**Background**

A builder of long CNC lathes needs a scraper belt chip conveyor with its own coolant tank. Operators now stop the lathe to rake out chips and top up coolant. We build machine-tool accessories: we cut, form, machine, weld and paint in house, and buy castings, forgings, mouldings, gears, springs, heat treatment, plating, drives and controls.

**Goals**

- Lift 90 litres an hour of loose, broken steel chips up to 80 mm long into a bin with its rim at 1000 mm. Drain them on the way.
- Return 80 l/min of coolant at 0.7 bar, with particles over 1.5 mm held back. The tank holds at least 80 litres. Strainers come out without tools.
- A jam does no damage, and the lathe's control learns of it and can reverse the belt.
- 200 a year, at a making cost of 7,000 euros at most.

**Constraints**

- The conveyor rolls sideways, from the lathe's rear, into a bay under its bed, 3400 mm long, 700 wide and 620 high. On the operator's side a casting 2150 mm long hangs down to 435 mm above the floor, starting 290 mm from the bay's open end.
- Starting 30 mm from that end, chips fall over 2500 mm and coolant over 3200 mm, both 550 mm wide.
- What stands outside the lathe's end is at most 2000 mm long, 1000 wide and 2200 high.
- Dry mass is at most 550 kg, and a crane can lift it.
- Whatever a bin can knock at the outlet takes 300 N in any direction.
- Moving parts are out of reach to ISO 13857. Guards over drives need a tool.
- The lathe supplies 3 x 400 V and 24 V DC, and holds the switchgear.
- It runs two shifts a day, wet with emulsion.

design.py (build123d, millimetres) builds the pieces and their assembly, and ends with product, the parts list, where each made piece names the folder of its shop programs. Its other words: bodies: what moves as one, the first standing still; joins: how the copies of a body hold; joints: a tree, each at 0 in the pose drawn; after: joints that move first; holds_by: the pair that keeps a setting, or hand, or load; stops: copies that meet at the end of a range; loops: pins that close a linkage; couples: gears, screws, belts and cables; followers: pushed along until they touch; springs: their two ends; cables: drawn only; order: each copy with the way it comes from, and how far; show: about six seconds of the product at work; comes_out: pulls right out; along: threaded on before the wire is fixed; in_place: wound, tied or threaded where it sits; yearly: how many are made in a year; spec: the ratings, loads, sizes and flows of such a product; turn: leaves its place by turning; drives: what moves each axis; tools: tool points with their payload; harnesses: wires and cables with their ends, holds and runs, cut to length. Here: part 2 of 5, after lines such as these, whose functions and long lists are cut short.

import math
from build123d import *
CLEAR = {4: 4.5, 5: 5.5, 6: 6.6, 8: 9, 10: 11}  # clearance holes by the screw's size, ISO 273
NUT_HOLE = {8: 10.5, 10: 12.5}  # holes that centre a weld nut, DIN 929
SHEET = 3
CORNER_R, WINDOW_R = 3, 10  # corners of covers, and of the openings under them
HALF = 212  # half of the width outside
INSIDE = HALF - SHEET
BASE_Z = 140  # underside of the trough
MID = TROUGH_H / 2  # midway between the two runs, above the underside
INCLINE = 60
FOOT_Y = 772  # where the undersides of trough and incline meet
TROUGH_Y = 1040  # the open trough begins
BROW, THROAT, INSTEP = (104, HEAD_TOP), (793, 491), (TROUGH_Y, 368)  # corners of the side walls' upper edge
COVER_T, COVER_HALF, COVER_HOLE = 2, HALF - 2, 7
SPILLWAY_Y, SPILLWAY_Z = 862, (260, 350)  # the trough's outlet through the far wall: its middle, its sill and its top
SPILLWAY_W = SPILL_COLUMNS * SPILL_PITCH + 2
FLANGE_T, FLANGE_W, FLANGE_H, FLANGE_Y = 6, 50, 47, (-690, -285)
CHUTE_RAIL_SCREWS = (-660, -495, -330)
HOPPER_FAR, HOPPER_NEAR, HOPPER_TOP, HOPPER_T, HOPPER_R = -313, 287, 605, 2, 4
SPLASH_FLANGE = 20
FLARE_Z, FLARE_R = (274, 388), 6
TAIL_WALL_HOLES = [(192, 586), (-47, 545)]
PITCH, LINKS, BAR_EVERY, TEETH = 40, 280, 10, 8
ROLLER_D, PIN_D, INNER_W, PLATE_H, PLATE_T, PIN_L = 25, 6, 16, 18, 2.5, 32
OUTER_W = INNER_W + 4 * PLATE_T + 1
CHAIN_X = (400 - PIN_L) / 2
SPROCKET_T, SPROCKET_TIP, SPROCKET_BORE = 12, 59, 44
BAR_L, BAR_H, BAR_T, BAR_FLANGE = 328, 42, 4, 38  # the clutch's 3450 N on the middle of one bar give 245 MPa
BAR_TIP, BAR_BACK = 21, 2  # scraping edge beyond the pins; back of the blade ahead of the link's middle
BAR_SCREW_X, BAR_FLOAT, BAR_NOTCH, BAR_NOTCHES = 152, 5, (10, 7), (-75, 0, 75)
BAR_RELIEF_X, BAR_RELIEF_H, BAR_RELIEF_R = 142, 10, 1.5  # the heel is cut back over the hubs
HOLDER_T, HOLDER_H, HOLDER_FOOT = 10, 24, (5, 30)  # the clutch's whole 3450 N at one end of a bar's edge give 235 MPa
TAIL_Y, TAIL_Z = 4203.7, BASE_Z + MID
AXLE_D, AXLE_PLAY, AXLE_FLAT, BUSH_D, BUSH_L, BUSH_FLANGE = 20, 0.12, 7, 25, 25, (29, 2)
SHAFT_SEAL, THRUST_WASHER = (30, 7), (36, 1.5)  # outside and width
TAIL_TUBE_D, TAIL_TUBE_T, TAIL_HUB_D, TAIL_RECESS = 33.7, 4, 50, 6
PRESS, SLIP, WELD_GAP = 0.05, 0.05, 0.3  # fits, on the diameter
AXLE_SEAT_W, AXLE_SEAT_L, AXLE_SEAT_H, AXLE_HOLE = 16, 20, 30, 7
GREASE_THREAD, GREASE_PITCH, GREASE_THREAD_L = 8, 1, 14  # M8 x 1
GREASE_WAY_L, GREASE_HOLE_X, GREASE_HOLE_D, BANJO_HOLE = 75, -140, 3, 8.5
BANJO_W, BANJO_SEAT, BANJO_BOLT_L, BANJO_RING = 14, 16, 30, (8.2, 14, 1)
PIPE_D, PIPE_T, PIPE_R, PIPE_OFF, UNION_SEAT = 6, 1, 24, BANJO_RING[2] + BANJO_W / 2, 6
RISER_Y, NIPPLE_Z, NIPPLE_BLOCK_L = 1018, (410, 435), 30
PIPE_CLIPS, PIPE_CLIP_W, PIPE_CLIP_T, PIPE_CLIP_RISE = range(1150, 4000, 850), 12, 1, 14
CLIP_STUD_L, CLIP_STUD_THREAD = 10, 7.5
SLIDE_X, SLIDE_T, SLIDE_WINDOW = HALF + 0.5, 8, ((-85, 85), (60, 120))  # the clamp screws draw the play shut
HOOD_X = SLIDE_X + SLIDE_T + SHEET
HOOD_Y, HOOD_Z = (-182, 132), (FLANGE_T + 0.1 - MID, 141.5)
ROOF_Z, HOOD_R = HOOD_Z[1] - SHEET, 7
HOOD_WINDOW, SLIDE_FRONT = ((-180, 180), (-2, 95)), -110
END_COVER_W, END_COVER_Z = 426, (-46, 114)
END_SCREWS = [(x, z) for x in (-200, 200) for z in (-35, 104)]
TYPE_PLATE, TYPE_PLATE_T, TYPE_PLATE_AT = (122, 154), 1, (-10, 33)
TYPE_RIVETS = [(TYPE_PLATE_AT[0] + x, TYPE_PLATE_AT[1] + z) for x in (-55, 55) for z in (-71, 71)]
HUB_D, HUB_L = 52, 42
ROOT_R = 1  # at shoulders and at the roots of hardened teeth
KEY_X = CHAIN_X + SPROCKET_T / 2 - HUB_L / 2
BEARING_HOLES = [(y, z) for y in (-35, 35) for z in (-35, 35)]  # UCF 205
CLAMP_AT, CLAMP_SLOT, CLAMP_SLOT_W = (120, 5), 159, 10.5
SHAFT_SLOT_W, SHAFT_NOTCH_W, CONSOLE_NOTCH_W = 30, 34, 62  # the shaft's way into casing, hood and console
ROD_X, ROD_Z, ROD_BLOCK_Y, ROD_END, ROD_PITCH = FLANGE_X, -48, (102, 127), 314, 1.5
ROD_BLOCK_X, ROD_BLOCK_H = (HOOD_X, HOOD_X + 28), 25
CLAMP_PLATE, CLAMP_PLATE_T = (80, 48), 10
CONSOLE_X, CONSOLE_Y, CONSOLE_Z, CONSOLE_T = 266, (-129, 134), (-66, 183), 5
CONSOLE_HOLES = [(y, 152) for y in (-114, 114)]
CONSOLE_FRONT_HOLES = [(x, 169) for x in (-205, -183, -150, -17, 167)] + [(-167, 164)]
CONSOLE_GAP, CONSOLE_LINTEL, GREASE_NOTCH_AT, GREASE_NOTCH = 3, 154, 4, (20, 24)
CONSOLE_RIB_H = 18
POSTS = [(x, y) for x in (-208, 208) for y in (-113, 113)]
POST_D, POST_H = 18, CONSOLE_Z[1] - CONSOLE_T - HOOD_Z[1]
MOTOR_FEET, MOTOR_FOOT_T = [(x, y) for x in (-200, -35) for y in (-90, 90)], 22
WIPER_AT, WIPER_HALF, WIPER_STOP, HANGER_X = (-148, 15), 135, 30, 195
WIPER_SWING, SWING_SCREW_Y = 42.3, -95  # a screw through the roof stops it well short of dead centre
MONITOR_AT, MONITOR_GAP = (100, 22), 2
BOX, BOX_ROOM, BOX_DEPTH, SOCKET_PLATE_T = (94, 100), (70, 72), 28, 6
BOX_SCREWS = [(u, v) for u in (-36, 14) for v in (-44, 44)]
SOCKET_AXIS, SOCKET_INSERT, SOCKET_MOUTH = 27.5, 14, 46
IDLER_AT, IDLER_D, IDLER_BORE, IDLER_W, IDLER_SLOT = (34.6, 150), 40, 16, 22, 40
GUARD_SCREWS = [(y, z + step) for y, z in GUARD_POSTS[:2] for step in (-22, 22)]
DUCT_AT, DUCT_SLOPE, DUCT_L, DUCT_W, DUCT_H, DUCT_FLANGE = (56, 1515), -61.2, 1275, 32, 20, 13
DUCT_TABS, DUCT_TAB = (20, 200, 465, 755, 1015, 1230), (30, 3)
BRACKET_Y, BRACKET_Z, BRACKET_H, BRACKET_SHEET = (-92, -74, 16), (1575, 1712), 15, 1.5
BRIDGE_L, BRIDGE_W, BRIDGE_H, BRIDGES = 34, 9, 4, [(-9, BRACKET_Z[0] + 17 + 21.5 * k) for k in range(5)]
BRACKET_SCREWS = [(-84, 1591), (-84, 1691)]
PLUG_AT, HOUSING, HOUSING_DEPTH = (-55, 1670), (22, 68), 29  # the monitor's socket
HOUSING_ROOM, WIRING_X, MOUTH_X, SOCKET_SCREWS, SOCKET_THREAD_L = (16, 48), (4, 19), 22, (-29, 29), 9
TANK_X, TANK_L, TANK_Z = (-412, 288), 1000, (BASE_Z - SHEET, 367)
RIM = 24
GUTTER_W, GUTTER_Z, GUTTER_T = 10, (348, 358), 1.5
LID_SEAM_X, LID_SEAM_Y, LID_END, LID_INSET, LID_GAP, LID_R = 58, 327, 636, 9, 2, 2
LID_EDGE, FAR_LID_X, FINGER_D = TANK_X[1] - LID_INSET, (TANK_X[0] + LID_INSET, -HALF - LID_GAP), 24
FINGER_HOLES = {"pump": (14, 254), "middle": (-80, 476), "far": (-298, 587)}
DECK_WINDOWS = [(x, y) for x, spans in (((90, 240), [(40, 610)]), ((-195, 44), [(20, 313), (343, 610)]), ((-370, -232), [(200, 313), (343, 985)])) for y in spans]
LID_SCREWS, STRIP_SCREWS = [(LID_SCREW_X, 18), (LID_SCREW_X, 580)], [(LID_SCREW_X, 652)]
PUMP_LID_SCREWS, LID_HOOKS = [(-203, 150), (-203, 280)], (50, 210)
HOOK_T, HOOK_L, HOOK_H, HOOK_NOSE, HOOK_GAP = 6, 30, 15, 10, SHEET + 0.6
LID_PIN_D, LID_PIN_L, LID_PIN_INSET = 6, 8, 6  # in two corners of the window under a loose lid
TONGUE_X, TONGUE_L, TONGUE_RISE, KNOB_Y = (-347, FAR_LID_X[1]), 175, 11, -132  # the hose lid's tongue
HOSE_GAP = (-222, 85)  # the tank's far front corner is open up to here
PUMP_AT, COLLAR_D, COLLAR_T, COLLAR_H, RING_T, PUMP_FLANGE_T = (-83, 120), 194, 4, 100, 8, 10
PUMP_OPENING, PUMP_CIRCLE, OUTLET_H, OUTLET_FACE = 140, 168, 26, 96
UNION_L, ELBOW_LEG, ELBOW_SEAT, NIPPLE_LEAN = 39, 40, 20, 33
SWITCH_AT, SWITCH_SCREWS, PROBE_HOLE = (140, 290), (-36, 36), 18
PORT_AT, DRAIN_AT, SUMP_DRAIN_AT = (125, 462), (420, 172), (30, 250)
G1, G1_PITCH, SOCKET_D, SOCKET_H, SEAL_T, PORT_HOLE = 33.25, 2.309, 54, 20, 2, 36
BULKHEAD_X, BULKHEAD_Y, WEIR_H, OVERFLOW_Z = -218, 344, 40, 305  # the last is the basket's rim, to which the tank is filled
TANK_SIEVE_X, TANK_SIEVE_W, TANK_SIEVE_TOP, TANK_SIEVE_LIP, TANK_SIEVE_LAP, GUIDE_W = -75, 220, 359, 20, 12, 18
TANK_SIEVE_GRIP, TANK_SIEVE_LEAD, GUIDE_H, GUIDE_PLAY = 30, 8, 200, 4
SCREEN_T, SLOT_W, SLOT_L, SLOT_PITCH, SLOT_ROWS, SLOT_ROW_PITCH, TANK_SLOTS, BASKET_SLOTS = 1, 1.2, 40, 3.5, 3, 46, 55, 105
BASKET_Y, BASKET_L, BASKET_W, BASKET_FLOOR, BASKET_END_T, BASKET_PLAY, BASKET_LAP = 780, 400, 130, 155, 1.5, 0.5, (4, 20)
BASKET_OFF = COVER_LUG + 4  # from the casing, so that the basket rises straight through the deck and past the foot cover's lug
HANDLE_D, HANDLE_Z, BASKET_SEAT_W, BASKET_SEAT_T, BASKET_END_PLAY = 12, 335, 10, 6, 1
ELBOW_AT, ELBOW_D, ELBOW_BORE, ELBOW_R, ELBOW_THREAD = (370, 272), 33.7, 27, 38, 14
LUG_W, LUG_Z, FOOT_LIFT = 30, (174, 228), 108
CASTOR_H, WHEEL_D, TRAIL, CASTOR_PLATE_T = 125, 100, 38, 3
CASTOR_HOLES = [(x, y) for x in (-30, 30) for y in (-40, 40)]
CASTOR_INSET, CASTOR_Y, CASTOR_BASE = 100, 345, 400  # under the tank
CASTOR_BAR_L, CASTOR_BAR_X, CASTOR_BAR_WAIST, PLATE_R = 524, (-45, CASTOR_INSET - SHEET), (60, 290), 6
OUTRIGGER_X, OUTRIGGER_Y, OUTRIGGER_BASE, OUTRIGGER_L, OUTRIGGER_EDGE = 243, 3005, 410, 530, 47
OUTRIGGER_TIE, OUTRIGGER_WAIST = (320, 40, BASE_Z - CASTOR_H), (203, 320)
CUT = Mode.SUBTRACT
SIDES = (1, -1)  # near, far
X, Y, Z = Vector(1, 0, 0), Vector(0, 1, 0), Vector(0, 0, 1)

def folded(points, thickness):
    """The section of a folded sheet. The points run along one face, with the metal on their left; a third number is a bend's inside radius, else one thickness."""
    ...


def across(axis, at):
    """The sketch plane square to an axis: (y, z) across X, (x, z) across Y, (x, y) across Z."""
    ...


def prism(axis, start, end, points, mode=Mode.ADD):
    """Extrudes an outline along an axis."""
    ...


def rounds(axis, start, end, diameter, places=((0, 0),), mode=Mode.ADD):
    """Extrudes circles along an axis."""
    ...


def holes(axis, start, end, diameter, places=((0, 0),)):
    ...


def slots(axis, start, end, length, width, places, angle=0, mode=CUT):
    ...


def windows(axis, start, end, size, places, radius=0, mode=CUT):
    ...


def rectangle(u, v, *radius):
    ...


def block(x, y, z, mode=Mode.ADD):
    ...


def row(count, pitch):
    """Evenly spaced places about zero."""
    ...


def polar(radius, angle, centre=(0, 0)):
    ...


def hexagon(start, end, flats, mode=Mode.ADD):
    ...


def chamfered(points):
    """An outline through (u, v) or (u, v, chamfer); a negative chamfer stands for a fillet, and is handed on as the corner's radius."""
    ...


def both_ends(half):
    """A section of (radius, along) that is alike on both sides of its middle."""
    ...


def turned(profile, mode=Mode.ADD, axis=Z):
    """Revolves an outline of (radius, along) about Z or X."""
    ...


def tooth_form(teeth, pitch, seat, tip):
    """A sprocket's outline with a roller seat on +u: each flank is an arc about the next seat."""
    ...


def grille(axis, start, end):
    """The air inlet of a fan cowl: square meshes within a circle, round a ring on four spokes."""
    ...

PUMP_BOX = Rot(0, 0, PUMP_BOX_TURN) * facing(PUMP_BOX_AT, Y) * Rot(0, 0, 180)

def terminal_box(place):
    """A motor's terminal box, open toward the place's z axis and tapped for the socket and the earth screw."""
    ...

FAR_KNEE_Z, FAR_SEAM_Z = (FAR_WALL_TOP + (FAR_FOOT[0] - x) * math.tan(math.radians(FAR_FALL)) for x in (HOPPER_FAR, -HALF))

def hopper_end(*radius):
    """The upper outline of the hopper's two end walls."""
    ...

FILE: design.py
def make_tail_wall():
    with BuildPart() as wall:
        prism(Y, 0, SHEET, [(HALF, BASE_Z), (HALF, FLARE_Z[0]), *hopper_end(3), (-HALF, FAR_SEAM_Z), (-HALF, BASE_Z)])
        holes(Y, 0, SHEET, CLEAR[8], TAIL_WALL_HOLES)
    return wall.part


def make_splash_plate():
    """The hopper's front wall, astride the foot of the incline; its top is folded over toward the inlet."""
    with BuildPart() as plate:
        prism(Y, 0, SHEET, [(HALF, FLARE_Z[0] - 10), (HALF + 6, FLARE_Z[0] - 10), (HALF + 6, FLARE_Z[0] + 9), *hopper_end(), (-HALF - 12, FAR_SEAM_Z + 20),
                            (-HALF - 12, FLARE_Z[0] - 10), (-HALF, FLARE_Z[0] - 10), (-HALF, INSTEP[1] + 1.8), (HALF, INSTEP[1] + 1.8)])
        under = HOPPER_TOP + SHEET
        prism(X, HOPPER_FAR, HOPPER_NEAR, folded([(SHEET, FAR_KNEE_Z), (SHEET, under), (SPLASH_FLANGE, under)], SHEET))
    return plate.part


def make_outlet_flange():
    """The drive frame slides on it, the chute rail hangs under it, and its upturned end takes the tension rod."""
    with BuildPart() as flange:
        front, rear = FLANGE_Y
        prism(X, -FLANGE_W / 2, FLANGE_W / 2, folded([(front, 0), (rear, 0), (rear, FLANGE_H)], FLANGE_T))
        fillet(flange.edges().filter_by(Axis.Y).group_by(Axis.Z)[-1], 5)
        holes(Y, rear - FLANGE_T, rear, 10.5, [(0, MID + ROD_Z)])
        holes(Z, 0, FLANGE_T, 6, [(0, y) for y in CHUTE_RAIL_SCREWS])  # M6
    return flange.part


def make_axle_seat():
    """The chains pull the tail axle's flat against it. Both are tacked with a dummy axle screwed to them."""
    with BuildPart() as seat:
        block((-AXLE_SEAT_W / 2, AXLE_SEAT_W / 2), (-AXLE_FLAT - AXLE_SEAT_L, -AXLE_FLAT), (-AXLE_SEAT_H / 2, AXLE_SEAT_H / 2))
        holes(Y, -AXLE_FLAT - AXLE_SEAT_L, 0, 6)  # M6
    return seat.part


def make_earth_stud():
    """Weld stud for the bonding lead from the lathe."""
    with BuildPart() as stud:
        turned([(0, 0), (7, 0), (7, 3), (3, 3), (3, 17), (2.4, 17.6), (0, 17.6)])
    return stud.part


def make_cable_duct():
    """Takes the cables of pump and level switch up the incline; its lower leg has a flange, which is welded at six tabs."""
    with BuildPart() as duct:
        prism(Y, 0, DUCT_L, folded([(COVER_T, -DUCT_W / 2 - DUCT_FLANGE), (COVER_T, -DUCT_W / 2), (DUCT_H, -DUCT_W / 2), (DUCT_H, DUCT_W / 2), (0, DUCT_W / 2)], COVER_T))
        windows(X, 0, COVER_T, DUCT_TAB, [(y, -DUCT_W / 2 - DUCT_FLANGE - DUCT_TAB[1] / 2) for y in DUCT_TABS], mode=Mode.ADD)
    return duct.part


def make_plug_bracket(bridges=BRIDGES):
    """Carries the monitor's socket; its five bridges take cable ties."""
    with BuildPart() as bracket:
        top = BRACKET_H - BRACKET_SHEET
        prism(Z, *BRACKET_Z, folded([(0, BRACKET_Y[2] - BRACKET_SHEET), (top, BRACKET_Y[2] - BRACKET_SHEET), (top, BRACKET_Y[1] + BRACKET_SHEET), (0, BRACKET_Y[1] + BRACKET_SHEET), (0, BRACKET_Y[0])], BRACKET_SHEET))
        for y, z in bridges:
            ends, sides = (y - BRIDGE_L / 2, y + BRIDGE_L / 2), (z - BRIDGE_W / 2, z + BRIDGE_W / 2)
            under = [(top, ends[0]), (top + BRIDGE_H, ends[0] + BRIDGE_H), (top + BRIDGE_H, ends[1] - BRIDGE_H), (top, ends[1])]
            block((top, BRACKET_H), ends, sides, CUT)
            prism(Z, *sides, under + [(u + BRACKET_SHEET, v) for u, v in under[::-1]])
        holes(X, 0, BRACKET_SHEET, CLEAR[5], BRACKET_SCREWS)
        holes(X, top, BRACKET_H, CLEAR[4], [(PLUG_AT[0], PLUG_AT[1] + z) for z in SOCKET_SCREWS])
    return bracket.part


# ================================================================ Tank

TANK_INNER = (TANK_X[0] + SHEET, TANK_X[1] - SHEET)
TANK_END = [(TANK_INNER[0], BASE_Z, SHEET), (TANK_INNER[1], BASE_Z, SHEET), (TANK_INNER[1], TANK_Z[1] - SHEET, SHEET), (TANK_INNER[0], TANK_Z[1] - SHEET, SHEET)]
KNOB = Location((sum(TONGUE_X) / 2, TONGUE_L, 0), (-TONGUE_RISE, 0, 0)) * Pos(0, KNOB_Y, SHEET)
PUMP_HOLES = [polar(PUMP_CIRCLE / 2, 45 + 90 * k) for k in range(4)]
PROBE_SCREWS = [(SWITCH_AT[0] + x, SWITCH_AT[1]) for x in SWITCH_SCREWS]
DECK_SCREWS = LID_SCREWS + STRIP_SCREWS + PUMP_LID_SCREWS
LID_PINS = [(x[k] + side * LID_PIN_INSET, y[k] + side * LID_PIN_INSET) for x, y in DECK_WINDOWS[-2:] for k, side in enumerate(SIDES)]
HOOK_X = DECK_WINDOWS[1][0][1] - 1
BASKET_INLET = ([SPILLWAY_Y - BASKET_Y + y for y in row(2, SPILLWAY_W + COVER_T)], (SPILLWAY_Z[0] - COVER_T / 2, OVERFLOW_Z))


def make_tank_shell():
    with BuildPart() as shell:
        (far, near), (low, high) = TANK_X, TANK_Z
        prism(Y, 0, TANK_L, folded([(far + RIM, high), (far, high), (far, low), (near, low), (near, high), (near - RIM, high)], SHEET))
        holes(X, near - SHEET, near, ELBOW_BORE, [ELBOW_AT])
        holes(X, far, far + SHEET, PORT_HOLE, [DRAIN_AT])
        holes(Z, low, low + SHEET, PORT_HOLE, [SUMP_DRAIN_AT])
        holes(Z, high - SHEET, high, CLEAR[5], LID_SCREWS + STRIP_SCREWS)
    return shell.part


def make_tank_gutter():
    """Catches what runs off the lids."""
    with BuildPart() as gutter:
        prism(Y, -TANK_L / 2, TANK_L / 2, folded([(0, GUTTER_Z[0]), (GUTTER_W, GUTTER_Z[0]), (GUTTER_W, GUTTER_Z[1])], GUTTER_T))
    return gutter.part


def make_tank_front():
    with BuildPart() as front:
        prism(Y, 0, SHEET, TANK_END)
    return front.part


def make_tank_rear(near):
    """The rear wall on one side of the casing."""
    with BuildPart() as rear:
        x = HALF if near else -HALF
        prism(Y, 0, SHEET, [(x, BASE_Z), *(TANK_END[1:3] if near else TANK_END[::3]), (x, TANK_Z[1] - SHEET)])
    return rear.part


def make_near_tank_rear():
    return make_tank_rear(near=True)


def make_far_tank_rear():
    return make_tank_rear(near=False)


SIEVE_ROWS = [BASE_Z + WEIR_H + SLOT_L / 2 + 2 + SLOT_ROW_PITCH * k for k in range(SLOT_ROWS)]


def make_tank_bulkhead():
    """Walls the pump's room off from the settling room, into which basket and drain hose empty. Sludge stays behind the window's sill; if the sieve blinds, nothing passes, and the level switch stops the pump."""
    with BuildPart() as bulkhead:
        front = BULKHEAD_Y - COVER_T
        prism(Z, *TANK_Z, folded([(TANK_X[1], BULKHEAD_Y), (BULKHEAD_X, BULKHEAD_Y), (BULKHEAD_X, SHEET)], COVER_T))
        prism(Y, 0, TANK_L, TANK_END, Mode.INTERSECT)
        windows(Y, front, BULKHEAD_Y, (TANK_SIEVE_W - 2 * TANK_SIEVE_LAP, 2 * (SIEVE_ROWS[1] - BASE_Z - WEIR_H)), [(TANK_SIEVE_X, SIEVE_ROWS[1])], CORNER_R)
    return bulkhead.part


def make_tank_sieve():
    """Stands before the bulkhead's window, under the middle lid. The upturned edge of its foot finds the guides and brings the chips along; its wide grip lets it in one way round only."""
    with BuildPart() as sieve:
        section = [(TANK_SIEVE_GRIP, TANK_SIEVE_TOP), (0, TANK_SIEVE_TOP), (0, BASE_Z), (TANK_SIEVE_LIP - TANK_SIEVE_LEAD, BASE_Z), (TANK_SIEVE_LIP, BASE_Z + TANK_SIEVE_LEAD)]
        prism(X, -TANK_SIEVE_W / 2, TANK_SIEVE_W / 2, folded(section, SCREEN_T))
        windows(Y, 0, SCREEN_T, (SLOT_W, SLOT_L), [(x, z) for z in SIEVE_ROWS for x in row(TANK_SLOTS, SLOT_PITCH)])
    return sieve.part


def make_sieve_guide():
    with BuildPart() as guide:
        x, y = TANK_SIEVE_W / 2 + GUIDE_PLAY + COVER_T, TANK_SIEVE_LIP + 1 + COVER_T
        prism(Z, -GUIDE_H / 2, GUIDE_H / 2, folded([(x, 0), (x, y), (x - GUIDE_W, y)], COVER_T))
    return guide.part


def make_spillway_lip():
    """A short channel on the far wall, which leads the coolant from the grating to the basket's inlet."""
    with BuildPart() as lip:
        half, (sill, top) = SPILLWAY_W / 2, SPILLWAY_Z
        prism(X, BASKET_PLAY - BASKET_OFF, 0, folded([(half, top), (half, sill), (-half, sill), (-half, top)], COVER_T))
    return lip.part


def make_basket_screen():
    """Floor and outer side of the strainer basket, which lifts straight out under the far lid. It holds 5 litres below its inlet."""
    with BuildPart() as screen:
        half, columns = BASKET_W / 2, row(BASKET_SLOTS, SLOT_PITCH)
        section = [(-half, OVERFLOW_Z), (-half, BASKET_FLOOR), (half - SCREEN_T, BASKET_FLOOR), (half - SCREEN_T, BASKET_FLOOR + BASKET_LAP[1])]
        prism(Y, *row(2, BASKET_L - 2 * BASKET_END_T), folded(section, SCREEN_T))
        windows(X, -half, SCREEN_T - half, (SLOT_W, SLOT_L), [(y, (BASKET_FLOOR + OVERFLOW_Z) / 2 + z) for z in row(SLOT_ROWS, SLOT_ROW_PITCH) for y in columns])
        windows(Z, BASKET_FLOOR, BASKET_FLOOR + SCREEN_T, (SLOT_L, SLOT_W), [(x, y) for x in row(2, SLOT_ROW_PITCH) for y in columns])
    return screen.part


def make_basket_side():
    """Closes the basket toward the casing, all but the inlet; it is welded on the screen's upturned edge."""
    with BuildPart() as side:
        sheet = (BASKET_W / 2 - SCREEN_T, BASKET_W / 2)
        block(sheet, row(2, BASKET_L - 2 * BASKET_END_T), (BASKET_FLOOR + BASKET_LAP[0], OVERFLOW_Z))
        block(sheet, *BASKET_INLET, CUT)
    return side.part


def make_basket_end():
    """Stands on the tank's floor, and carries the handle in its gable."""
    with BuildPart() as end:
        half = [(BASKET_W / 2, BASE_Z, BASKET_SEAT_T), (BASKET_W / 2, OVERFLOW_Z + 5, CORNER_R), (HANDLE_D, HANDLE_Z + 15, CORNER_R)]
        prism(Y, -BASKET_END_T / 2, BASKET_END_T / 2, half + [(-x, *rest) for x, *rest in half[::-1]])
        holes(Y, -BASKET_END_T, BASKET_END_T, HANDLE_D + WELD_GAP, [(0, HANDLE_Z)])
    return end.part


def make_basket_handle():
    with BuildPart() as handle:
        rounds(Y, -BASKET_L / 2, BASKET_L / 2, HANDLE_D)
        holes(Y, -BASKET_L / 2, BASKET_L / 2, HANDLE_D - 2 * BASKET_END_T)
    return handle.part


def make_basket_seat():
    """Welded on the tank's floor round each end of the basket, it keeps the inlet against the spillway's lip."""
    with BuildPart() as seat:
        x, y = BASKET_W / 2 + BASKET_PLAY, BASKET_L / 2 + BASKET_END_PLAY
        half = [(x, y), (x, y - 2 * BASKET_SEAT_W, CORNER_R), (x + BASKET_SEAT_W, y - 2 * BASKET_SEAT_W, CORNER_R), (x + BASKET_SEAT_W, y + BASKET_SEAT_W, CORNER_R)]
        prism(Z, BASE_Z, BASE_Z + BASKET_SEAT_T, half + [(-u, *rest) for u, *rest in half[::-1]])
    return seat.part


def make_tank_deck():
    """The frame under the lids, which ties the tank to the incline."""
    with BuildPart() as deck:
        far, near = TANK_X[0] + RIM, TANK_X[1] - RIM
        incline = FOOT_Y - (TANK_Z[1] - BASE_Z) / math.tan(math.radians(INCLINE))
        prism(Z, -SHEET, 0, [(HOSE_GAP[0], 0), (near, 0), (near, TANK_L), (HALF, TANK_L), (HALF, incline), (-HALF, incline), (-HALF, TANK_L), (far, TANK_L), (far, HOSE_GAP[1]), HOSE_GAP])
        for x, y in DECK_WINDOWS:
            prism(Z, -SHEET, 0, rectangle(x, y, WINDOW_R), CUT)
        holes(Z, -SHEET, 0, CLEAR[5], PUMP_LID_SCREWS)
    return deck.part


def make_near_lid():
    with BuildPart() as lid:
        prism(Z, 0, SHEET, rectangle((LID_SEAM_X + LID_GAP, LID_EDGE), (LID_GAP, LID_END), LID_R))
        holes(Z, 0, SHEET, PROBE_HOLE, [SWITCH_AT])
        holes(Z, 0, SHEET, CLEAR[5], PROBE_SCREWS)
        holes(Z, 0, SHEET, PORT_HOLE, [PORT_AT])
        holes(Z, 0, SHEET, CLEAR[5], LID_SCREWS)
    return lid.part


def make_strip_lid():
    with BuildPart() as lid:
        prism(Z, 0, SHEET, rectangle((HALF + LID_GAP, LID_EDGE), (LID_END + LID_GAP, TANK_L - LID_GAP), LID_R))
        holes(Z, 0, SHEET, CLEAR[5], STRIP_SCREWS)
    return lid.part


def make_pump_lid():
    with BuildPart() as lid:
        prism(Z, 0, SHEET, rectangle((-HALF, LID_SEAM_X), (LID_GAP, LID_SEAM_Y), LID_R))
        holes(Z, 0, SHEET, COLLAR_D - 4 * COLLAR_T, [PUMP_AT])
        holes(Z, 0, SHEET, FINGER_D, [FINGER_HOLES["pump"]])
        holes(Z, 0, SHEET, CLEAR[5], PUMP_LID_SCREWS)
    return lid.part


def make_lid_hook():
    """Welded under the pump lid's near edge; its nose slides under the deck, and two screws hold the far edge."""
    with BuildPart() as hook:
        back = HOOK_NOSE - HOOK_L
        prism(Y, -HOOK_T / 2, HOOK_T / 2, chamfered([(back, 0), (0, 0), (0, -HOOK_GAP), (HOOK_NOSE, -HOOK_GAP, 3), (HOOK_NOSE, -HOOK_H, -CORNER_R), (back, -HOOK_H, -CORNER_R)]))
    return hook.part


def make_lid_pin():
    with BuildPart() as pin:
        turned(chamfered([(0, -LID_PIN_L), (LID_PIN_D / 2, -LID_PIN_L, 0.5), (LID_PIN_D / 2, 0), (0, 0)]))
    return pin.part


def make_middle_lid():
    with BuildPart() as lid:
        prism(Z, 0, SHEET, rectangle((-HALF, LID_SEAM_X), (LID_SEAM_Y + LID_GAP, LID_END), LID_R))
        holes(Z, 0, SHEET, FINGER_D, [FINGER_HOLES["middle"]])
    return lid.part


def make_far_lid():
    with BuildPart() as lid:
        prism(Z, 0, SHEET, rectangle(FAR_LID_X, (LID_SEAM_Y + LID_GAP, TANK_L - LID_GAP), LID_R))
        holes(Z, 0, SHEET, FINGER_D, [FINGER_HOLES["far"]])
    return lid.part


def make_hose_lid():
    """Its tongue is bent up over the drain hose, and keeps that in the tank."""
    with BuildPart() as lid:
        bend = (TONGUE_L, 0)
        (far, near), slit, root = FAR_LID_X, TONGUE_X[0] - SHEET, TONGUE_L + 4 * SHEET
        prism(Z, 0, SHEET, [(far, HOSE_GAP[1], LID_R), (slit, HOSE_GAP[1], LID_R), (slit, root), (near, root), (near, LID_SEAM_Y, LID_R), (far, LID_SEAM_Y, LID_R)])
        prism(X, *TONGUE_X, folded([polar(TONGUE_L, 180 - TONGUE_RISE, bend), bend, (root, 0)], SHEET))
        with Locations(KNOB):
            Hole(3, SHEET)  # M6
    return lid.part


def make_knob():
    with BuildPart() as knob:
        turned([(0, -10), (3, -10), (3, 0), (10, 0), (10, 3), (6, 8, 4), (6, 15, 3), (15, 19, 2), (15, 26, 3), (0, 27)])
    return knob.part


def make_pump_collar():
    with BuildPart() as collar:
        rounds(Z, 0, COLLAR_H - RING_T, COLLAR_D)
        holes(Z, 0, COLLAR_H, COLLAR_D - 2 * COLLAR_T)
    return collar.part


def make_pump_ring():
    with BuildPart() as ring:
        rounds(Z, -RING_T, 0, COLLAR_D)
        holes(Z, -RING_T, 0, PUMP_OPENING)
        holes(Z, -RING_T, 0, 6, PUMP_HOLES)  # M6
    return ring.part


PORT_SOCKET = chamfered([(G1 / 2, 0), (SOCKET_D / 2, 0), (SOCKET_D / 2, SOCKET_H, 1), (G1 / 2, SOCKET_H)])  # G1 port, ISO 228


def make_port_socket():
    with BuildPart() as socket:
        turned(PORT_SOCKET)
    return socket.part


def make_port_plug():
    with BuildPart() as plug:
        turned([(0, -16), (G1 / 2, -16), (G1 / 2, 0), (23, 0), (23, 5), (0, 5)])
        hexagon(5, 18, 30)
    return plug.part


def make_side_elbow():
    """Welding elbow with a G1 end, which points toward the tail."""
    with BuildPart() as elbow:
        with BuildLine():
            bend = JernArc((0, 0), (1, 0), ELBOW_R, 90)
        with BuildSketch(Plane.YZ):
            Circle(ELBOW_D / 2)
            Circle(ELBOW_BORE / 2, mode=CUT)
        sweep(path=bend)
        rounds(Y, ELBOW_R, ELBOW_R + ELBOW_THREAD, G1, [(ELBOW_R, 0)])
        holes(Y, ELBOW_R, ELBOW_R + ELBOW_THREAD, ELBOW_BORE, [(ELBOW_R, 0)])
    return elbow.part


def make_elbow_cap():
    with BuildPart() as cap:
        turned([(G1 / 2, 1), (20, 1), (20, 18, 3), (0, 18), (0, 14), (G1 / 2, 14)])
    return cap.part


def make_foot_lug():
    with BuildPart() as lug:
        Box(LUG_W, LUG_W, LUG_Z[1] - LUG_Z[0], align=(Align.CENTER, Align.CENTER, Align.MIN))
        holes(Z, 0, LUG_Z[1], 16)  # M16
    return lug.part


def make_levelling_foot():
    with BuildPart() as foot:
        turned([(0, 0), (25, 0), (25, 4), (12, 10), (8, 10), (8, 191), (7, 192), (0, 192)])
        hexagon(12, 24, 19)
    return foot.part


def make_castor_bar():
    """Leads the load of two castors into the tank's side wall."""
    with BuildPart() as bar:
        thickness, (waist, waist_l) = TANK_Z[0] - CASTOR_H, CASTOR_BAR_WAIST
        prism(Z, 0, thickness, rectangle(CASTOR_BAR_X, row(2, CASTOR_BAR_L), PLATE_R))
        prism(Z, 0, thickness, rectangle((-CASTOR_INSET, waist), row(2, waist_l), 2 * WINDOW_R), CUT)
        holes(Z, 0, thickness, 8, [(x, y + side * CASTOR_BASE / 2) for side in SIDES for x, y in CASTOR_HOLES])  # M8
    return bar.part


def make_outrigger():
    """Stands out from under the trough and takes two castors."""
    with BuildPart() as plate:
        prism(Z, 0, BASE_Z - CASTOR_H, rectangle((OUTRIGGER_TIE[0] / 2 - OUTRIGGER_X, OUTRIGGER_EDGE), row(2, OUTRIGGER_L), PLATE_R))
        prism(Z, 0, BASE_Z, rectangle((-OUTRIGGER_X, OUTRIGGER_WAIST[0] - OUTRIGGER_X), row(2, OUTRIGGER_WAIST[1]), 2 * WINDOW_R), CUT)
        holes(Z, 0, BASE_Z, 8, [(x, y + side * OUTRIGGER_BASE / 2) for side in SIDES for x, y in CASTOR_HOLES])  # M8
    return plate.part


def make_outrigger_tie():
    """Joins the two outriggers under the trough, so that their leverage doesn't bend its floor."""
    with BuildPart() as tie:
        Box(*OUTRIGGER_TIE)
    return tie.part


def make_castor_plate():
    with BuildPart() as plate:
        windows(Z, -CASTOR_PLATE_T, 0, (82, 102), [(0, 0)], 8, Mode.ADD)
        turned([(0, -CASTOR_PLATE_T), (33, -CASTOR_PLATE_T), (33, -10), (8, -10), (8, -18.2), (14, -18.2), (14, -21), (0, -21)])
        holes(Z, -CASTOR_PLATE_T, 0, CLEAR[8], CASTOR_HOLES)
    return plate.part


def make_castor_fork():
    with BuildPart() as fork:
        axle = (-TRAIL, WHEEL_D / 2 - CASTOR_H)
        rounds(Z, -18.1, -10.1, 70)
        for side in SIDES:
            prism(X, side * 20, side * 23, [(26, -18), (-26, -18), (axle[0] - 16, axle[1] - 12, 10), (axle[0] + 12, axle[1] - 12, 10)])
            rounds(X, side * 23, side * 29, 16, [axle])
        rounds(X, -20, 20, 12, [axle])
        holes(Z, -19, 0, 16.2)
    return fork.part


def make_castor_wheel():
    with BuildPart() as wheel:
        turned(both_ends([(6.1, 19.8), (14, 19.8), (16, 8), (38, 8), (40, 17.5), (WHEEL_D / 2, 17.5, 6)]))
    return wheel.part


def make_pump():
    """Immersion pump about the underside of its flange: motor, outlet toward -y, column, riser and volute."""
    with BuildPart() as pump:
        turned([(0, 266), (49, 266, 1), (50, 263), (68, 248, 14), (68, 198), (57, 198), (57, 72), (64, 72), (64, 60), (48, 52), (48, PUMP_FLANGE_T), (COLLAR_D / 2 - 1, PUMP_FLANGE_T), (COLLAR_D / 2 - 1, 0),
                (22, 0), (22, -262), (67, -262, 6), (67, -302, 6), (26, -302), (26, -308), (0, -308)])
        with BuildSketch(Plane.XY.offset(78)):
            with PolarLocations(63, 28):
                Rectangle(16, 3.5)
        extrude(amount=118)
        grille(Z, 250, 266)
        terminal_box(PUMP_BOX)
        rounds(Y, -OUTLET_FACE, -30, 50, [(0, OUTLET_H)])
        rounds(Z, -264, 0, 34, [(0, -48)])
        turned([(0, -308), (19, -308), (19, -296), (61, -296), (61, -268), (8.1, -268), (8.1, 79.9), (30.5, 79.9), (30.5, 180.1), (0, 180.1)], CUT)
        holes(Z, -270, OUTLET_H, 25, [(0, -48)])
        holes(Y, -OUTLET_FACE, -35, 27, [(0, OUTLET_H)])
        holes(Y, -OUTLET_FACE, 19 - OUTLET_FACE, G1, [(0, OUTLET_H)])  # G1 port
        holes(Z, 0, PUMP_FLANGE_T, CLEAR[6], PUMP_HOLES)
    return pump.part


def make_pump_rotor():
    with BuildPart() as rotor:
        turned([(0, 180), (30, 180), (30, 80), (8, 80), (8, -271), (47, -271), (47, -275), (10, -275), (10, -290), (0, -290)])
        with BuildSketch(Plane.XY.offset(-275)):
            with PolarLocations(30, 6):
                Rectangle(32, 3, rotation=30)
        extrude(amount=-19)
    return rotor.part


def make_power_socket():
    """Ten-pole industrial socket with two latches, on a plate that closes a terminal box; the plug goes in along -x."""
    with BuildPart() as socket:
        axis = [(0, SOCKET_AXIS)]
        windows(Z, 0, SOCKET_PLATE_T, BOX, [(0, 0)], 5, Mode.ADD)
        windows(X, -30, SOCKET_MOUTH, (76, 43), axis, 4, Mode.ADD)
        block((-27, SOCKET_INSERT), (-33, 33), (0, SOCKET_AXIS + 18), CUT)
        windows(X, SOCKET_MOUTH - 14, SOCKET_MOUTH, (64, 33), axis, 3)
        rounds(X, SOCKET_MOUTH - 14, SOCKET_MOUTH - 3, 2.5, [(9 * k, SOCKET_AXIS + z) for z in (-6, 6) for k in range(-2, 3)])
        for side in SIDES:
            latch = [(-22, 38), (-14, 38), (-14, 41), (8, 41), (8, 43), (-22, 43)]
            prism(Z, SOCKET_AXIS - 17, SOCKET_AXIS + 17, [(SOCKET_MOUTH + u, side * v) for u, v in latch])
        holes(Z, 0, SOCKET_PLATE_T, CLEAR[5], BOX_SCREWS)
    return socket.part

def make_outlet_union():
    with BuildPart() as union:
        rounds(Z, -16, UNION_L, G1)
        hexagon(0, 12, 41)
        holes(Z, -16, UNION_L, 25)
    return union.part


def make_outlet_elbow():
    """Forged elbow about its corner, with spanner flats: its swivel nut faces +y, its port +z."""
    with BuildPart() as elbow:
        turned([(0, -21), (20, -21, 16), (20, ELBOW_LEG), (0, ELBOW_LEG)])
        rounds(Y, 0, ELBOW_LEG, 38)
        prism(X, -20.5, 20.5, [(-3, 14, 3), (-3, -10, 6), (21, -10, 2), (21, 14, 2)])
        prism(Y, ELBOW_LEG - 16, ELBOW_LEG, [polar(46 / math.sqrt(3), 60 * k) for k in range(6)])
        for axis, bore in ((Y, 24), (Z, 25)):
            holes(axis, -12.5, ELBOW_LEG, bore)
            holes(axis, ELBOW_SEAT, ELBOW_LEG, G1)
    return elbow.part


def make_hose_nipple():
    with BuildPart() as nipple:
        barbs = [point for k in range(7) for point in ((16.5, 42 + 5 * k), (15.5, 47 + 5 * k))]
        turned([(12.5, -18), (G1 / 2, -18), (G1 / 2, 0), (19, 0), (19, 28), (16, 28), (16, 33), (19, 33), (19, 38), (15, 38), (15, 42), *barbs, (16, 77), (16, 91, 1), (12.5, 91)])
        hexagon(0, 20, 46)
        holes(Z, 0, 20, 25)
    return nipple.part


def make_level_switch():
    """Probe with two switching points, a display in its head and two M12 sockets."""
    with BuildPart() as switch:
        turned([(0, -205), (8, -205), (8, 48), (17, 48), (17, 58), (24, 60), (24, 108), (25, 108), (25, 124, 4), (0, 124)])
        windows(Z, 123, 124, (12, 30), [(-10, 0), (4, 0)], 2)
        rounds(Z, 123, 125, 5, [(15, y) for y in row(2, 14)])  # keys
        sockets = [(0, 76), (0, 98)]
        rounds(X, 20, 38, 12, sockets)  # M12 male, A-coded
        holes(X, 29, 38, 8.2, sockets)
        rounds(X, 29, 36, 1, [polar(2.5, 45 + 90 * k, at) for at in sockets for k in range(4)])
    return switch.part


def make_probe_clamp():
    with BuildPart() as clamp:
        windows(Z, 0, SHEET, (86, 32), [(0, 0)], 3, Mode.ADD)
        prism(Y, -15, 15, [(-30, SHEET), (30, SHEET), (30, 42, 4), (-30, 42, 16)])
        holes(Z, 0, 42, 16)
        block((0, 30), (-0.75, 0.75), (SHEET, 42), CUT)
        rounds(Y, -20, 18, 9, [(20, 24)])
        holes(Z, 0, SHEET, CLEAR[5], [(x, 0) for x in SWITCH_SCREWS])
    return clamp.part


# ================================================================ Belt: y along the travel, z away from the loop

LINK_PINS = [(-PITCH / 2, 0), (PITCH / 2, 0)]


def link_plates(gap):
    """Two plates with cropped corners."""
    with BuildSketch(across(X, gap / 2), across(X, -gap / 2 - PLATE_T)) as sketch:
        Rectangle(PITCH + PLATE_H, PLATE_H)
        chamfer(sketch.vertices(), 5)
    extrude(sketch.sketch, PLATE_T, dir=X)


def make_inner_link():
    """Two plates on two bushes, with their rollers."""
    with BuildPart() as link:
        link_plates(INNER_W)
        rounds(X, -INNER_W / 2, INNER_W / 2, ROLLER_D, LINK_PINS)
        holes(X, -PIN_L, PIN_L, PIN_D + 0.4, LINK_PINS)
    return link.part


def make_outer_link():
    with BuildPart() as link:
        link_plates(OUTER_W - 2 * PLATE_T)
        rounds(X, -PIN_L / 2, PIN_L / 2, PIN_D, LINK_PINS)
    return link.part


def make_connecting_link():
    """An outer link whose longer pins point inward and hold the loose plate by split pins. It goes in and out with the slack chain drawn inward off its rail, the next two bars being off."""
    with BuildPart() as link:
        add(make_outer_link())
        rounds(X, -PIN_L / 2 - 2, 0, PIN_D, LINK_PINS)
        rounds(Z, -6, 6, 1.6, [(-OUTER_W / 2 - 1.2, y) for y, _ in LINK_PINS])
    return link.part


def make_attachment_link():
    """An outer link that comes with a holder welded to its inner plate: the foot stiffens the plate from pin to pin, and the bar is screwed to the leg."""
    with BuildPart() as link:
        add(make_outer_link())
        plate, screw, back = -OUTER_W / 2, BAR_SCREW_X - CHAIN_X, BAR_BACK - HOLDER_T
        root, half, end = plate - HOLDER_FOOT[0], HOLDER_FOOT[1] / 2, screw - HOLDER_H / 2
        prism(Z, -HOLDER_H / 2, HOLDER_H / 2, [(plate, -half), (plate, half), (root, half), (root, BAR_BACK, ROOT_R), (end, BAR_BACK), (end, back), (root, back, CORNER_R), (root, -half)])
        holes(Y, back, BAR_BACK, 8.5, [(screw, 0)])
    return link.part


def make_scraper_bar():
    """Blade with a stiffening flange on its trailing side; the slots let it ride over trapped chips, and coolant runs back through the notches.
    The load presses it against the holders, not the screws. Dropped in its slots it still clears the hubs by 6 and the shaft by 4.5."""
    with BuildPart() as bar:
        face, heel = BAR_BACK + BAR_T, BAR_TIP - BAR_H
        prism(X, -BAR_L / 2, BAR_L / 2, folded([(face - BAR_FLANGE, heel), (face, heel), (face, BAR_TIP)], BAR_T))
        for side in SIDES:
            prism(Y, face - BAR_FLANGE, face, rectangle((side * BAR_RELIEF_X, side * BAR_L), (-BAR_H, heel + BAR_RELIEF_H), BAR_RELIEF_R), CUT)
        slots(Y, BAR_BACK, face, CLEAR[8] + BAR_FLOAT, CLEAR[8], [(side * BAR_SCREW_X, BAR_FLOAT / 2) for side in SIDES], 90)
        slots(Y, BAR_BACK, face, *BAR_NOTCH, [(x, BAR_TIP) for x in BAR_NOTCHES], 90)
    return bar.part


def make_belt_sprocket():
    with BuildPart() as sprocket:
        extrude(tooth_form(TEETH, PITCH, ROLLER_D / 2 + 0.8, SPROCKET_TIP), SPROCKET_T / 2, both=True)
        holes(Z, -SPROCKET_T, SPROCKET_T, SPROCKET_BORE)
    return sprocket.part


TAIL_HUB_X, SPROCKET_SEAT = CHAIN_X + SPROCKET_T / 2, SPROCKET_BORE - WELD_GAP
AXLE_END, AXLE_SHOULDER, AXLE_SCREW_X = INSIDE - 1, INSIDE - AXLE_SEAT_W - 0.5, INSIDE - AXLE_SEAT_W / 2
TAIL_TUBE_HALF, TAIL_TUBE_SEAT = TAIL_HUB_X - HUB_L + TAIL_RECESS, TAIL_TUBE_D + WELD_GAP
SEAL_SEAT_L = SHAFT_SEAL[1] + BUSH_FLANGE[1] + 0.5
TAIL_HUB = chamfered([(SHAFT_SEAL[0] / 2, 0, 0.5), (SPROCKET_SEAT / 2, 0, 2), (SPROCKET_SEAT / 2, -SPROCKET_T), (TAIL_HUB_D / 2, -SPROCKET_T), (TAIL_HUB_D / 2, -HUB_L, 1),
                      (TAIL_TUBE_SEAT / 2, -HUB_L), (TAIL_TUBE_SEAT / 2, TAIL_RECESS - HUB_L), (BUSH_D / 2, TAIL_RECESS - HUB_L, 0.6),
                      (BUSH_D / 2, -SEAL_SEAT_L, 0.6), (SHAFT_SEAL[0] / 2, -SEAL_SEAT_L)])
TAIL_AXLE = chamfered([(0, AXLE_END), ((AXLE_D - AXLE_PLAY) / 2, AXLE_END, 1), ((AXLE_D - AXLE_PLAY) / 2, -INSIDE, 1), (0, -INSIDE)])


def flanged_bush(bore, seat, length, flange, collar):
    """The section of a bush that is pressed in along -z up to its flange."""
    outside = (seat + PRESS) / 2
    return chamfered([(bore / 2, -length, 0.5), (outside - 0.5, -length), (outside, 2 - length), (outside, 0), (flange / 2, 0), (flange / 2, collar), (bore / 2, collar, 0.5)])


TAIL_BUSH = flanged_bush(AXLE_D, BUSH_D, BUSH_L, *BUSH_FLANGE)


def make_tail_tube():
    """Keeps the two tail sprockets in step, and holds the grease for both bushes."""
    with BuildPart() as tube:
        rounds(Z, -TAIL_TUBE_HALF, TAIL_TUBE_HALF, TAIL_TUBE_D)
        holes(Z, -TAIL_TUBE_HALF, TAIL_TUBE_HALF, TAIL_TUBE_D - 2 * TAIL_TUBE_T)
    return tube.part


def make_tail_hub():
    """Welded to tube and sprocket, with a bar through a tooth gap of both sprockets; the seats of both bushes are then reamed in line."""
    with BuildPart() as hub:
        turned(TAIL_HUB)
    return hub.part


def make_tail_bush():
    with BuildPart() as bush:
        turned(TAIL_BUSH)
    return bush.part


def make_shaft_seal():
    """DIN 3760 A. Its lip points outward: it keeps coolant and fines out, and lets spent grease pass."""
    with BuildPart() as seal:
        outside, lip, width = SHAFT_SEAL[0] / 2, (AXLE_D - AXLE_PLAY) / 2 - 0.2, SHAFT_SEAL[1]
        turned([(lip + 1, 0), (outside, 0), (outside, width), (outside - 1.5, width), (outside - 1.5, 2), (lip + 2.5, 2), (lip + 2.5, width - 1), (lip + 1, width - 1), (lip, width - 2)])
    return seal.part


def make_tail_axle():
    """Hardened and ground between its flats, where bushes and seals run. A screw holds its near end on the seat; the banjo bolt draws its far end against the wall, and feeds the tail tube through it."""
    with BuildPart() as axle:
        turned(TAIL_AXLE, axis=X)
        for side in SIDES:
            for face in SIDES:
                block((side * AXLE_SHOULDER, side * INSIDE), (face * AXLE_FLAT, face * AXLE_D), (-AXLE_D, AXLE_D), CUT)
        holes(Y, -AXLE_D, AXLE_D, AXLE_HOLE, [(AXLE_SCREW_X, 0)])
        holes(X, -INSIDE, GREASE_THREAD_L - INSIDE, GREASE_THREAD)
        way, end = (GREASE_THREAD - GREASE_PITCH) / 2, GREASE_WAY_L - INSIDE
        turned([(0, -INSIDE), (way, -INSIDE), (way, end), (0, end + 0.6 * way)], CUT, X)
        holes(Z, 0, AXLE_D, GREASE_HOLE_D, [(GREASE_HOLE_X, 0)])
    return axle.part


# ================================================================ Grease line

PIPE_RUN, PIPE_RISE = TAIL_Y - BANJO_SEAT - RISER_Y, NIPPLE_Z[0] - UNION_SEAT - TAIL_Z
NIPPLE_BLOCK_BACK = TROUGH_Y - SHEET - RISER_Y


def make_grease_pipe():
    """About its corner: it comes along y from the tail, and rises between tank and hopper."""
    with BuildPart() as pipe:
        with BuildLine(Plane.YZ) as way:
            FilletPolyline((PIPE_RUN, 0), (0, 0), (0, PIPE_RISE), radius=PIPE_R)
        with BuildSketch(across(Y, PIPE_RUN)):
            Circle(PIPE_D / 2)
            Circle(PIPE_D / 2 - PIPE_T, mode=CUT)
        sweep(path=way.line)
    return pipe.part


def make_nipple_block():
    """Welded on the splash plate, outside the lathe: the pipe's union goes in from below, the nipple from above."""
    with BuildPart() as lug:
        block((-PIPE_OFF, PIPE_OFF), (NIPPLE_BLOCK_BACK - NIPPLE_BLOCK_L, NIPPLE_BLOCK_BACK), NIPPLE_Z)
        holes(Z, *NIPPLE_Z, GREASE_THREAD)
    return lug.part


def make_grease_nipple():
    """DIN 71412 A."""
    with BuildPart() as nipple:
        turned([(0, -5.5), (GREASE_THREAD / 2, -5.5), (GREASE_THREAD / 2, 3), (2.4, 4), (2.4, 5.5), (3.25, 6.5), (3.25, 7.5), (2, 9.5), (0, 9.5)])
        hexagon(0, 3, 9)
    return nipple.part


def make_pipe_union():
    """Straight stud coupling with its cutting ring and nut, DIN 2353."""
    with BuildPart() as union:
        rounds(Z, -8, 0, GREASE_THREAD)
        hexagon(0, 4, 12)
        rounds(Z, 4, 8, 10)
        hexagon(8, 19, 12)
        holes(Z, -8, UNION_SEAT, PIPE_D - 2 * PIPE_T)
        holes(Z, UNION_SEAT, 19, PIPE_D)
    return union.part


def make_banjo():
    """An eye with a ring groove, and a cutting-ring socket for the pipe toward -x."""
    with BuildPart() as banjo:
        rounds(Z, -BANJO_W / 2, BANJO_W / 2, 17)
        rounds(X, -18, 0, 10)
        prism(X, -29, -18, [polar(12 / math.sqrt(3), 60 * k) for k in range(6)])
        holes(Z, -BANJO_W, BANJO_W, BANJO_RING[0])
        holes(Z, -3, 3, 11)
        holes(X, -BANJO_SEAT, 0, PIPE_D - 2 * PIPE_T)
        holes(X, -29, -BANJO_SEAT, PIPE_D)
    return banjo.part


def make_banjo_bolt():
    with BuildPart() as bolt:
        add(make_hex_screw(GREASE_THREAD, BANJO_BOLT_L))
        holes(Z, -BANJO_BOLT_L, 2 - PIPE_OFF, PIPE_D - 2 * PIPE_T)
        holes(X, -GREASE_THREAD, GREASE_THREAD, 2.5, [(0, -PIPE_OFF)])
    return bolt.part


def make_clip_stud():
    """Welded on the wall, so that the clip's screw needs no hole in the trough; ISO 13918 IT."""
    with BuildPart() as stud:
        turned([(0, 0), (4.5, 0), (4.5, 1), (3.55, 1), (3.55, CLIP_STUD_L), (0, CLIP_STUD_L)])
        holes(Z, CLIP_STUD_L - CLIP_STUD_THREAD, CLIP_STUD_L, 5)  # M5
    return stud.part


def make_pipe_clip():
    with BuildPart() as clip:
        rounds(Y, *row(2, PIPE_CLIP_W), PIPE_D + 2 * PIPE_CLIP_T)
        tab = (PIPE_OFF - CLIP_STUD_L - PIPE_CLIP_T, PIPE_OFF - CLIP_STUD_L)
        block(tab, row(2, PIPE_CLIP_W), (0, PIPE_CLIP_RISE + PIPE_CLIP_W / 2))
        holes(Y, *row(2, PIPE_CLIP_W), PIPE_D)
        holes(X, *tab, CLEAR[5], [(0, PIPE_CLIP_RISE)])
    return clip.part


# ================================================================ Drive frame, about the middle of the drive shaft

def shaft_notch(start, end, width):
    """Lets the drive shaft in from below."""
    half = width / 2
    prism(X, start, end, [(-half, -MID), (half, -MID), (half, half + 1, half - 1), (-half, half + 1, half - 1)], CUT)


def make_hood():
    with BuildPart() as hood:
        front, rear = HOOD_Y
        prism(Z, *HOOD_Z, folded([(-HOOD_X, rear), (-HOOD_X, front, HOOD_R), (HOOD_X, front, HOOD_R), (HOOD_X, rear)], SHEET))
        prism(Y, front, front + SHEET, rectangle(*HOOD_WINDOW, WINDOW_R), CUT)
        block((-HOOD_X, HOOD_X), (front, CONSOLE_Y[0]), (HOOD_Z[0], END_COVER_Z[0]), CUT)  # passes over the chute's cross bar as the chains wear
        holes(Y, front, front + SHEET, NUT_HOLE[8], END_SCREWS)
        shaft_notch(-HOOD_X, HOOD_X, SHAFT_NOTCH_W)
        holes(X, -HOOD_X, HOOD_X, 10, BEARING_HOLES)  # M10, UCF 205 frame, tapped through the slide plates after welding
        holes(X, -HOOD_X, HOOD_X, CLEAR[10], [CLAMP_AT])
    return hood.part


def make_slide_plate():
    """Welded inside the hood: it slides along the casing's wall and takes the bearing's screws."""
    with BuildPart() as plate:
        prism(X, -SLIDE_T / 2, SLIDE_T / 2, rectangle((SLIDE_FRONT, HOOD_Y[1]), (HOOD_Z[0], ROOF_Z)))
        prism(X, -SLIDE_T, SLIDE_T, rectangle(*SLIDE_WINDOW, WINDOW_R), CUT)
        shaft_notch(-SLIDE_T, SLIDE_T, SHAFT_NOTCH_W)
        holes(X, -SLIDE_T, SLIDE_T, 10, BEARING_HOLES)  # M10, UCF 205 frame
        holes(X, -SLIDE_T, SLIDE_T, CLEAR[10], [CLAMP_AT])
    return plate.part


def make_hood_roof():
    with BuildPart() as roof:
        half, front = HOOD_X - SHEET, HOOD_Y[0] + SHEET
        prism(Z, ROOF_Z, HOOD_Z[1], [(-half, HOOD_Y[1]), (-half, front, HOOD_R), (half, front, HOOD_R), (half, HOOD_Y[1])])
        holes(Z, ROOF_Z, HOOD_Z[1], CLEAR[6], [(side * HANGER_X, WIPER_AT[0]) for side in SIDES])
        holes(Z, ROOF_Z, HOOD_Z[1], CLEAR[8], [(0, SWING_SCREW_Y)])
        holes(Z, ROOF_Z, HOOD_Z[1], 18.5, [MONITOR_AT])  # sensor bracket M18
    return roof.part


def make_console_post():
    with BuildPart() as post:
        rounds(Z, 0, POST_H, POST_D)
        holes(Z, 0, POST_H, 8)  # M8
    return post.part


def make_rod_block():
    with BuildPart() as lug:
        block(ROD_BLOCK_X, ROD_BLOCK_Y, (-ROD_BLOCK_H / 2, ROD_BLOCK_H / 2))
        holes(Y, *ROD_BLOCK_Y, 10, [(ROD_X, 0)])  # M10
    return lug.part


def make_clamp_plate():
    """Inside the casing's wall, where the return rail keeps it from turning; the clamp screw draws it tight."""
    with BuildPart() as plate:
        windows(Z, -CLAMP_PLATE_T, 0, CLAMP_PLATE, [(0, 0)], CORNER_R, Mode.ADD)
        holes(Z, -CLAMP_PLATE_T, 0, 10)  # M10
    return plate.part


def make_end_cover():
    with BuildPart() as cover:
        prism(Y, -COVER_T, 0, rectangle((-END_COVER_W / 2, END_COVER_W / 2), END_COVER_Z, CORNER_R))
        holes(Y, -COVER_T, 0, CLEAR[8], END_SCREWS)
        holes(Y, -COVER_T, 0, 2.5, TYPE_RIVETS)
    return cover.part


def make_type_plate():
    with BuildPart() as plate:
        windows(Y, -TYPE_PLATE_T, 0, TYPE_PLATE, [TYPE_PLATE_AT], 2, Mode.ADD)
        holes(Y, -TYPE_PLATE_T, 0, 2.8, TYPE_RIVETS)
    return plate.part


def make_console():
    """Bridges the hood: the gear motor stands on it, and its legs cover the bearings."""
    with BuildPart() as console:
        low, top = CONSOLE_Z
        far = (-CONSOLE_X, CONSOLE_T - CONSOLE_X)
        prism(Y, *CONSOLE_Y, folded([(CONSOLE_X, low), (CONSOLE_X, top), (-CONSOLE_X, top), (-CONSOLE_X, low)], CONSOLE_T))
        holes(X, -CONSOLE_X, CONSOLE_X, CLEAR[8], CONSOLE_HOLES)
        holes(Z, top - CONSOLE_T, top, CLEAR[8], POSTS)
        holes(Z, top - CONSOLE_T, top, NUT_HOLE[10], MOTOR_FEET)
        shaft_notch(*far, CONSOLE_NOTCH_W)
        slots(X, *far, IDLER_SLOT, CLEAR[10], [IDLER_AT])
        holes(X, *far, 5, GUARD_SCREWS)  # M5
    return console.part


def make_console_front():
    """Stiffens the console; a grease gun reaches the bearings through its notches."""
    with BuildPart() as front:
        outer, inner, low, top = CONSOLE_X - CONSOLE_T, HOOD_X + CONSOLE_GAP, CONSOLE_Z[0], CONSOLE_Z[1] - CONSOLE_T
        depth, width = GREASE_NOTCH
        notch = [(inner, GREASE_NOTCH_AT + width / 2), (inner + depth, GREASE_NOTCH_AT, CONSOLE_T / 2), (inner, GREASE_NOTCH_AT - width / 2)]
        half = [(inner, CONSOLE_LINTEL, CORNER_R), *notch, (inner, low), (outer, low), (outer, top, CONSOLE_T)]
        prism(Y, 0, CONSOLE_T, half + [(-x, *rest) for x, *rest in half[::-1]])
        holes(Y, 0, CONSOLE_T, 5, CONSOLE_FRONT_HOLES)
    return front.part


def make_console_rib():
    with BuildPart() as rib:
        half, top = CONSOLE_X - CONSOLE_T, CONSOLE_Z[1] - CONSOLE_T
        prism(Y, -CONSOLE_T, 0, [(-half, top - CONSOLE_RIB_H), (half, top - CONSOLE_RIB_H), (half, top, CONSOLE_T), (-half, top, CONSOLE_T)])
    return rib.part


HUB_SHOULDER_X = KEY_X - HUB_L / 2
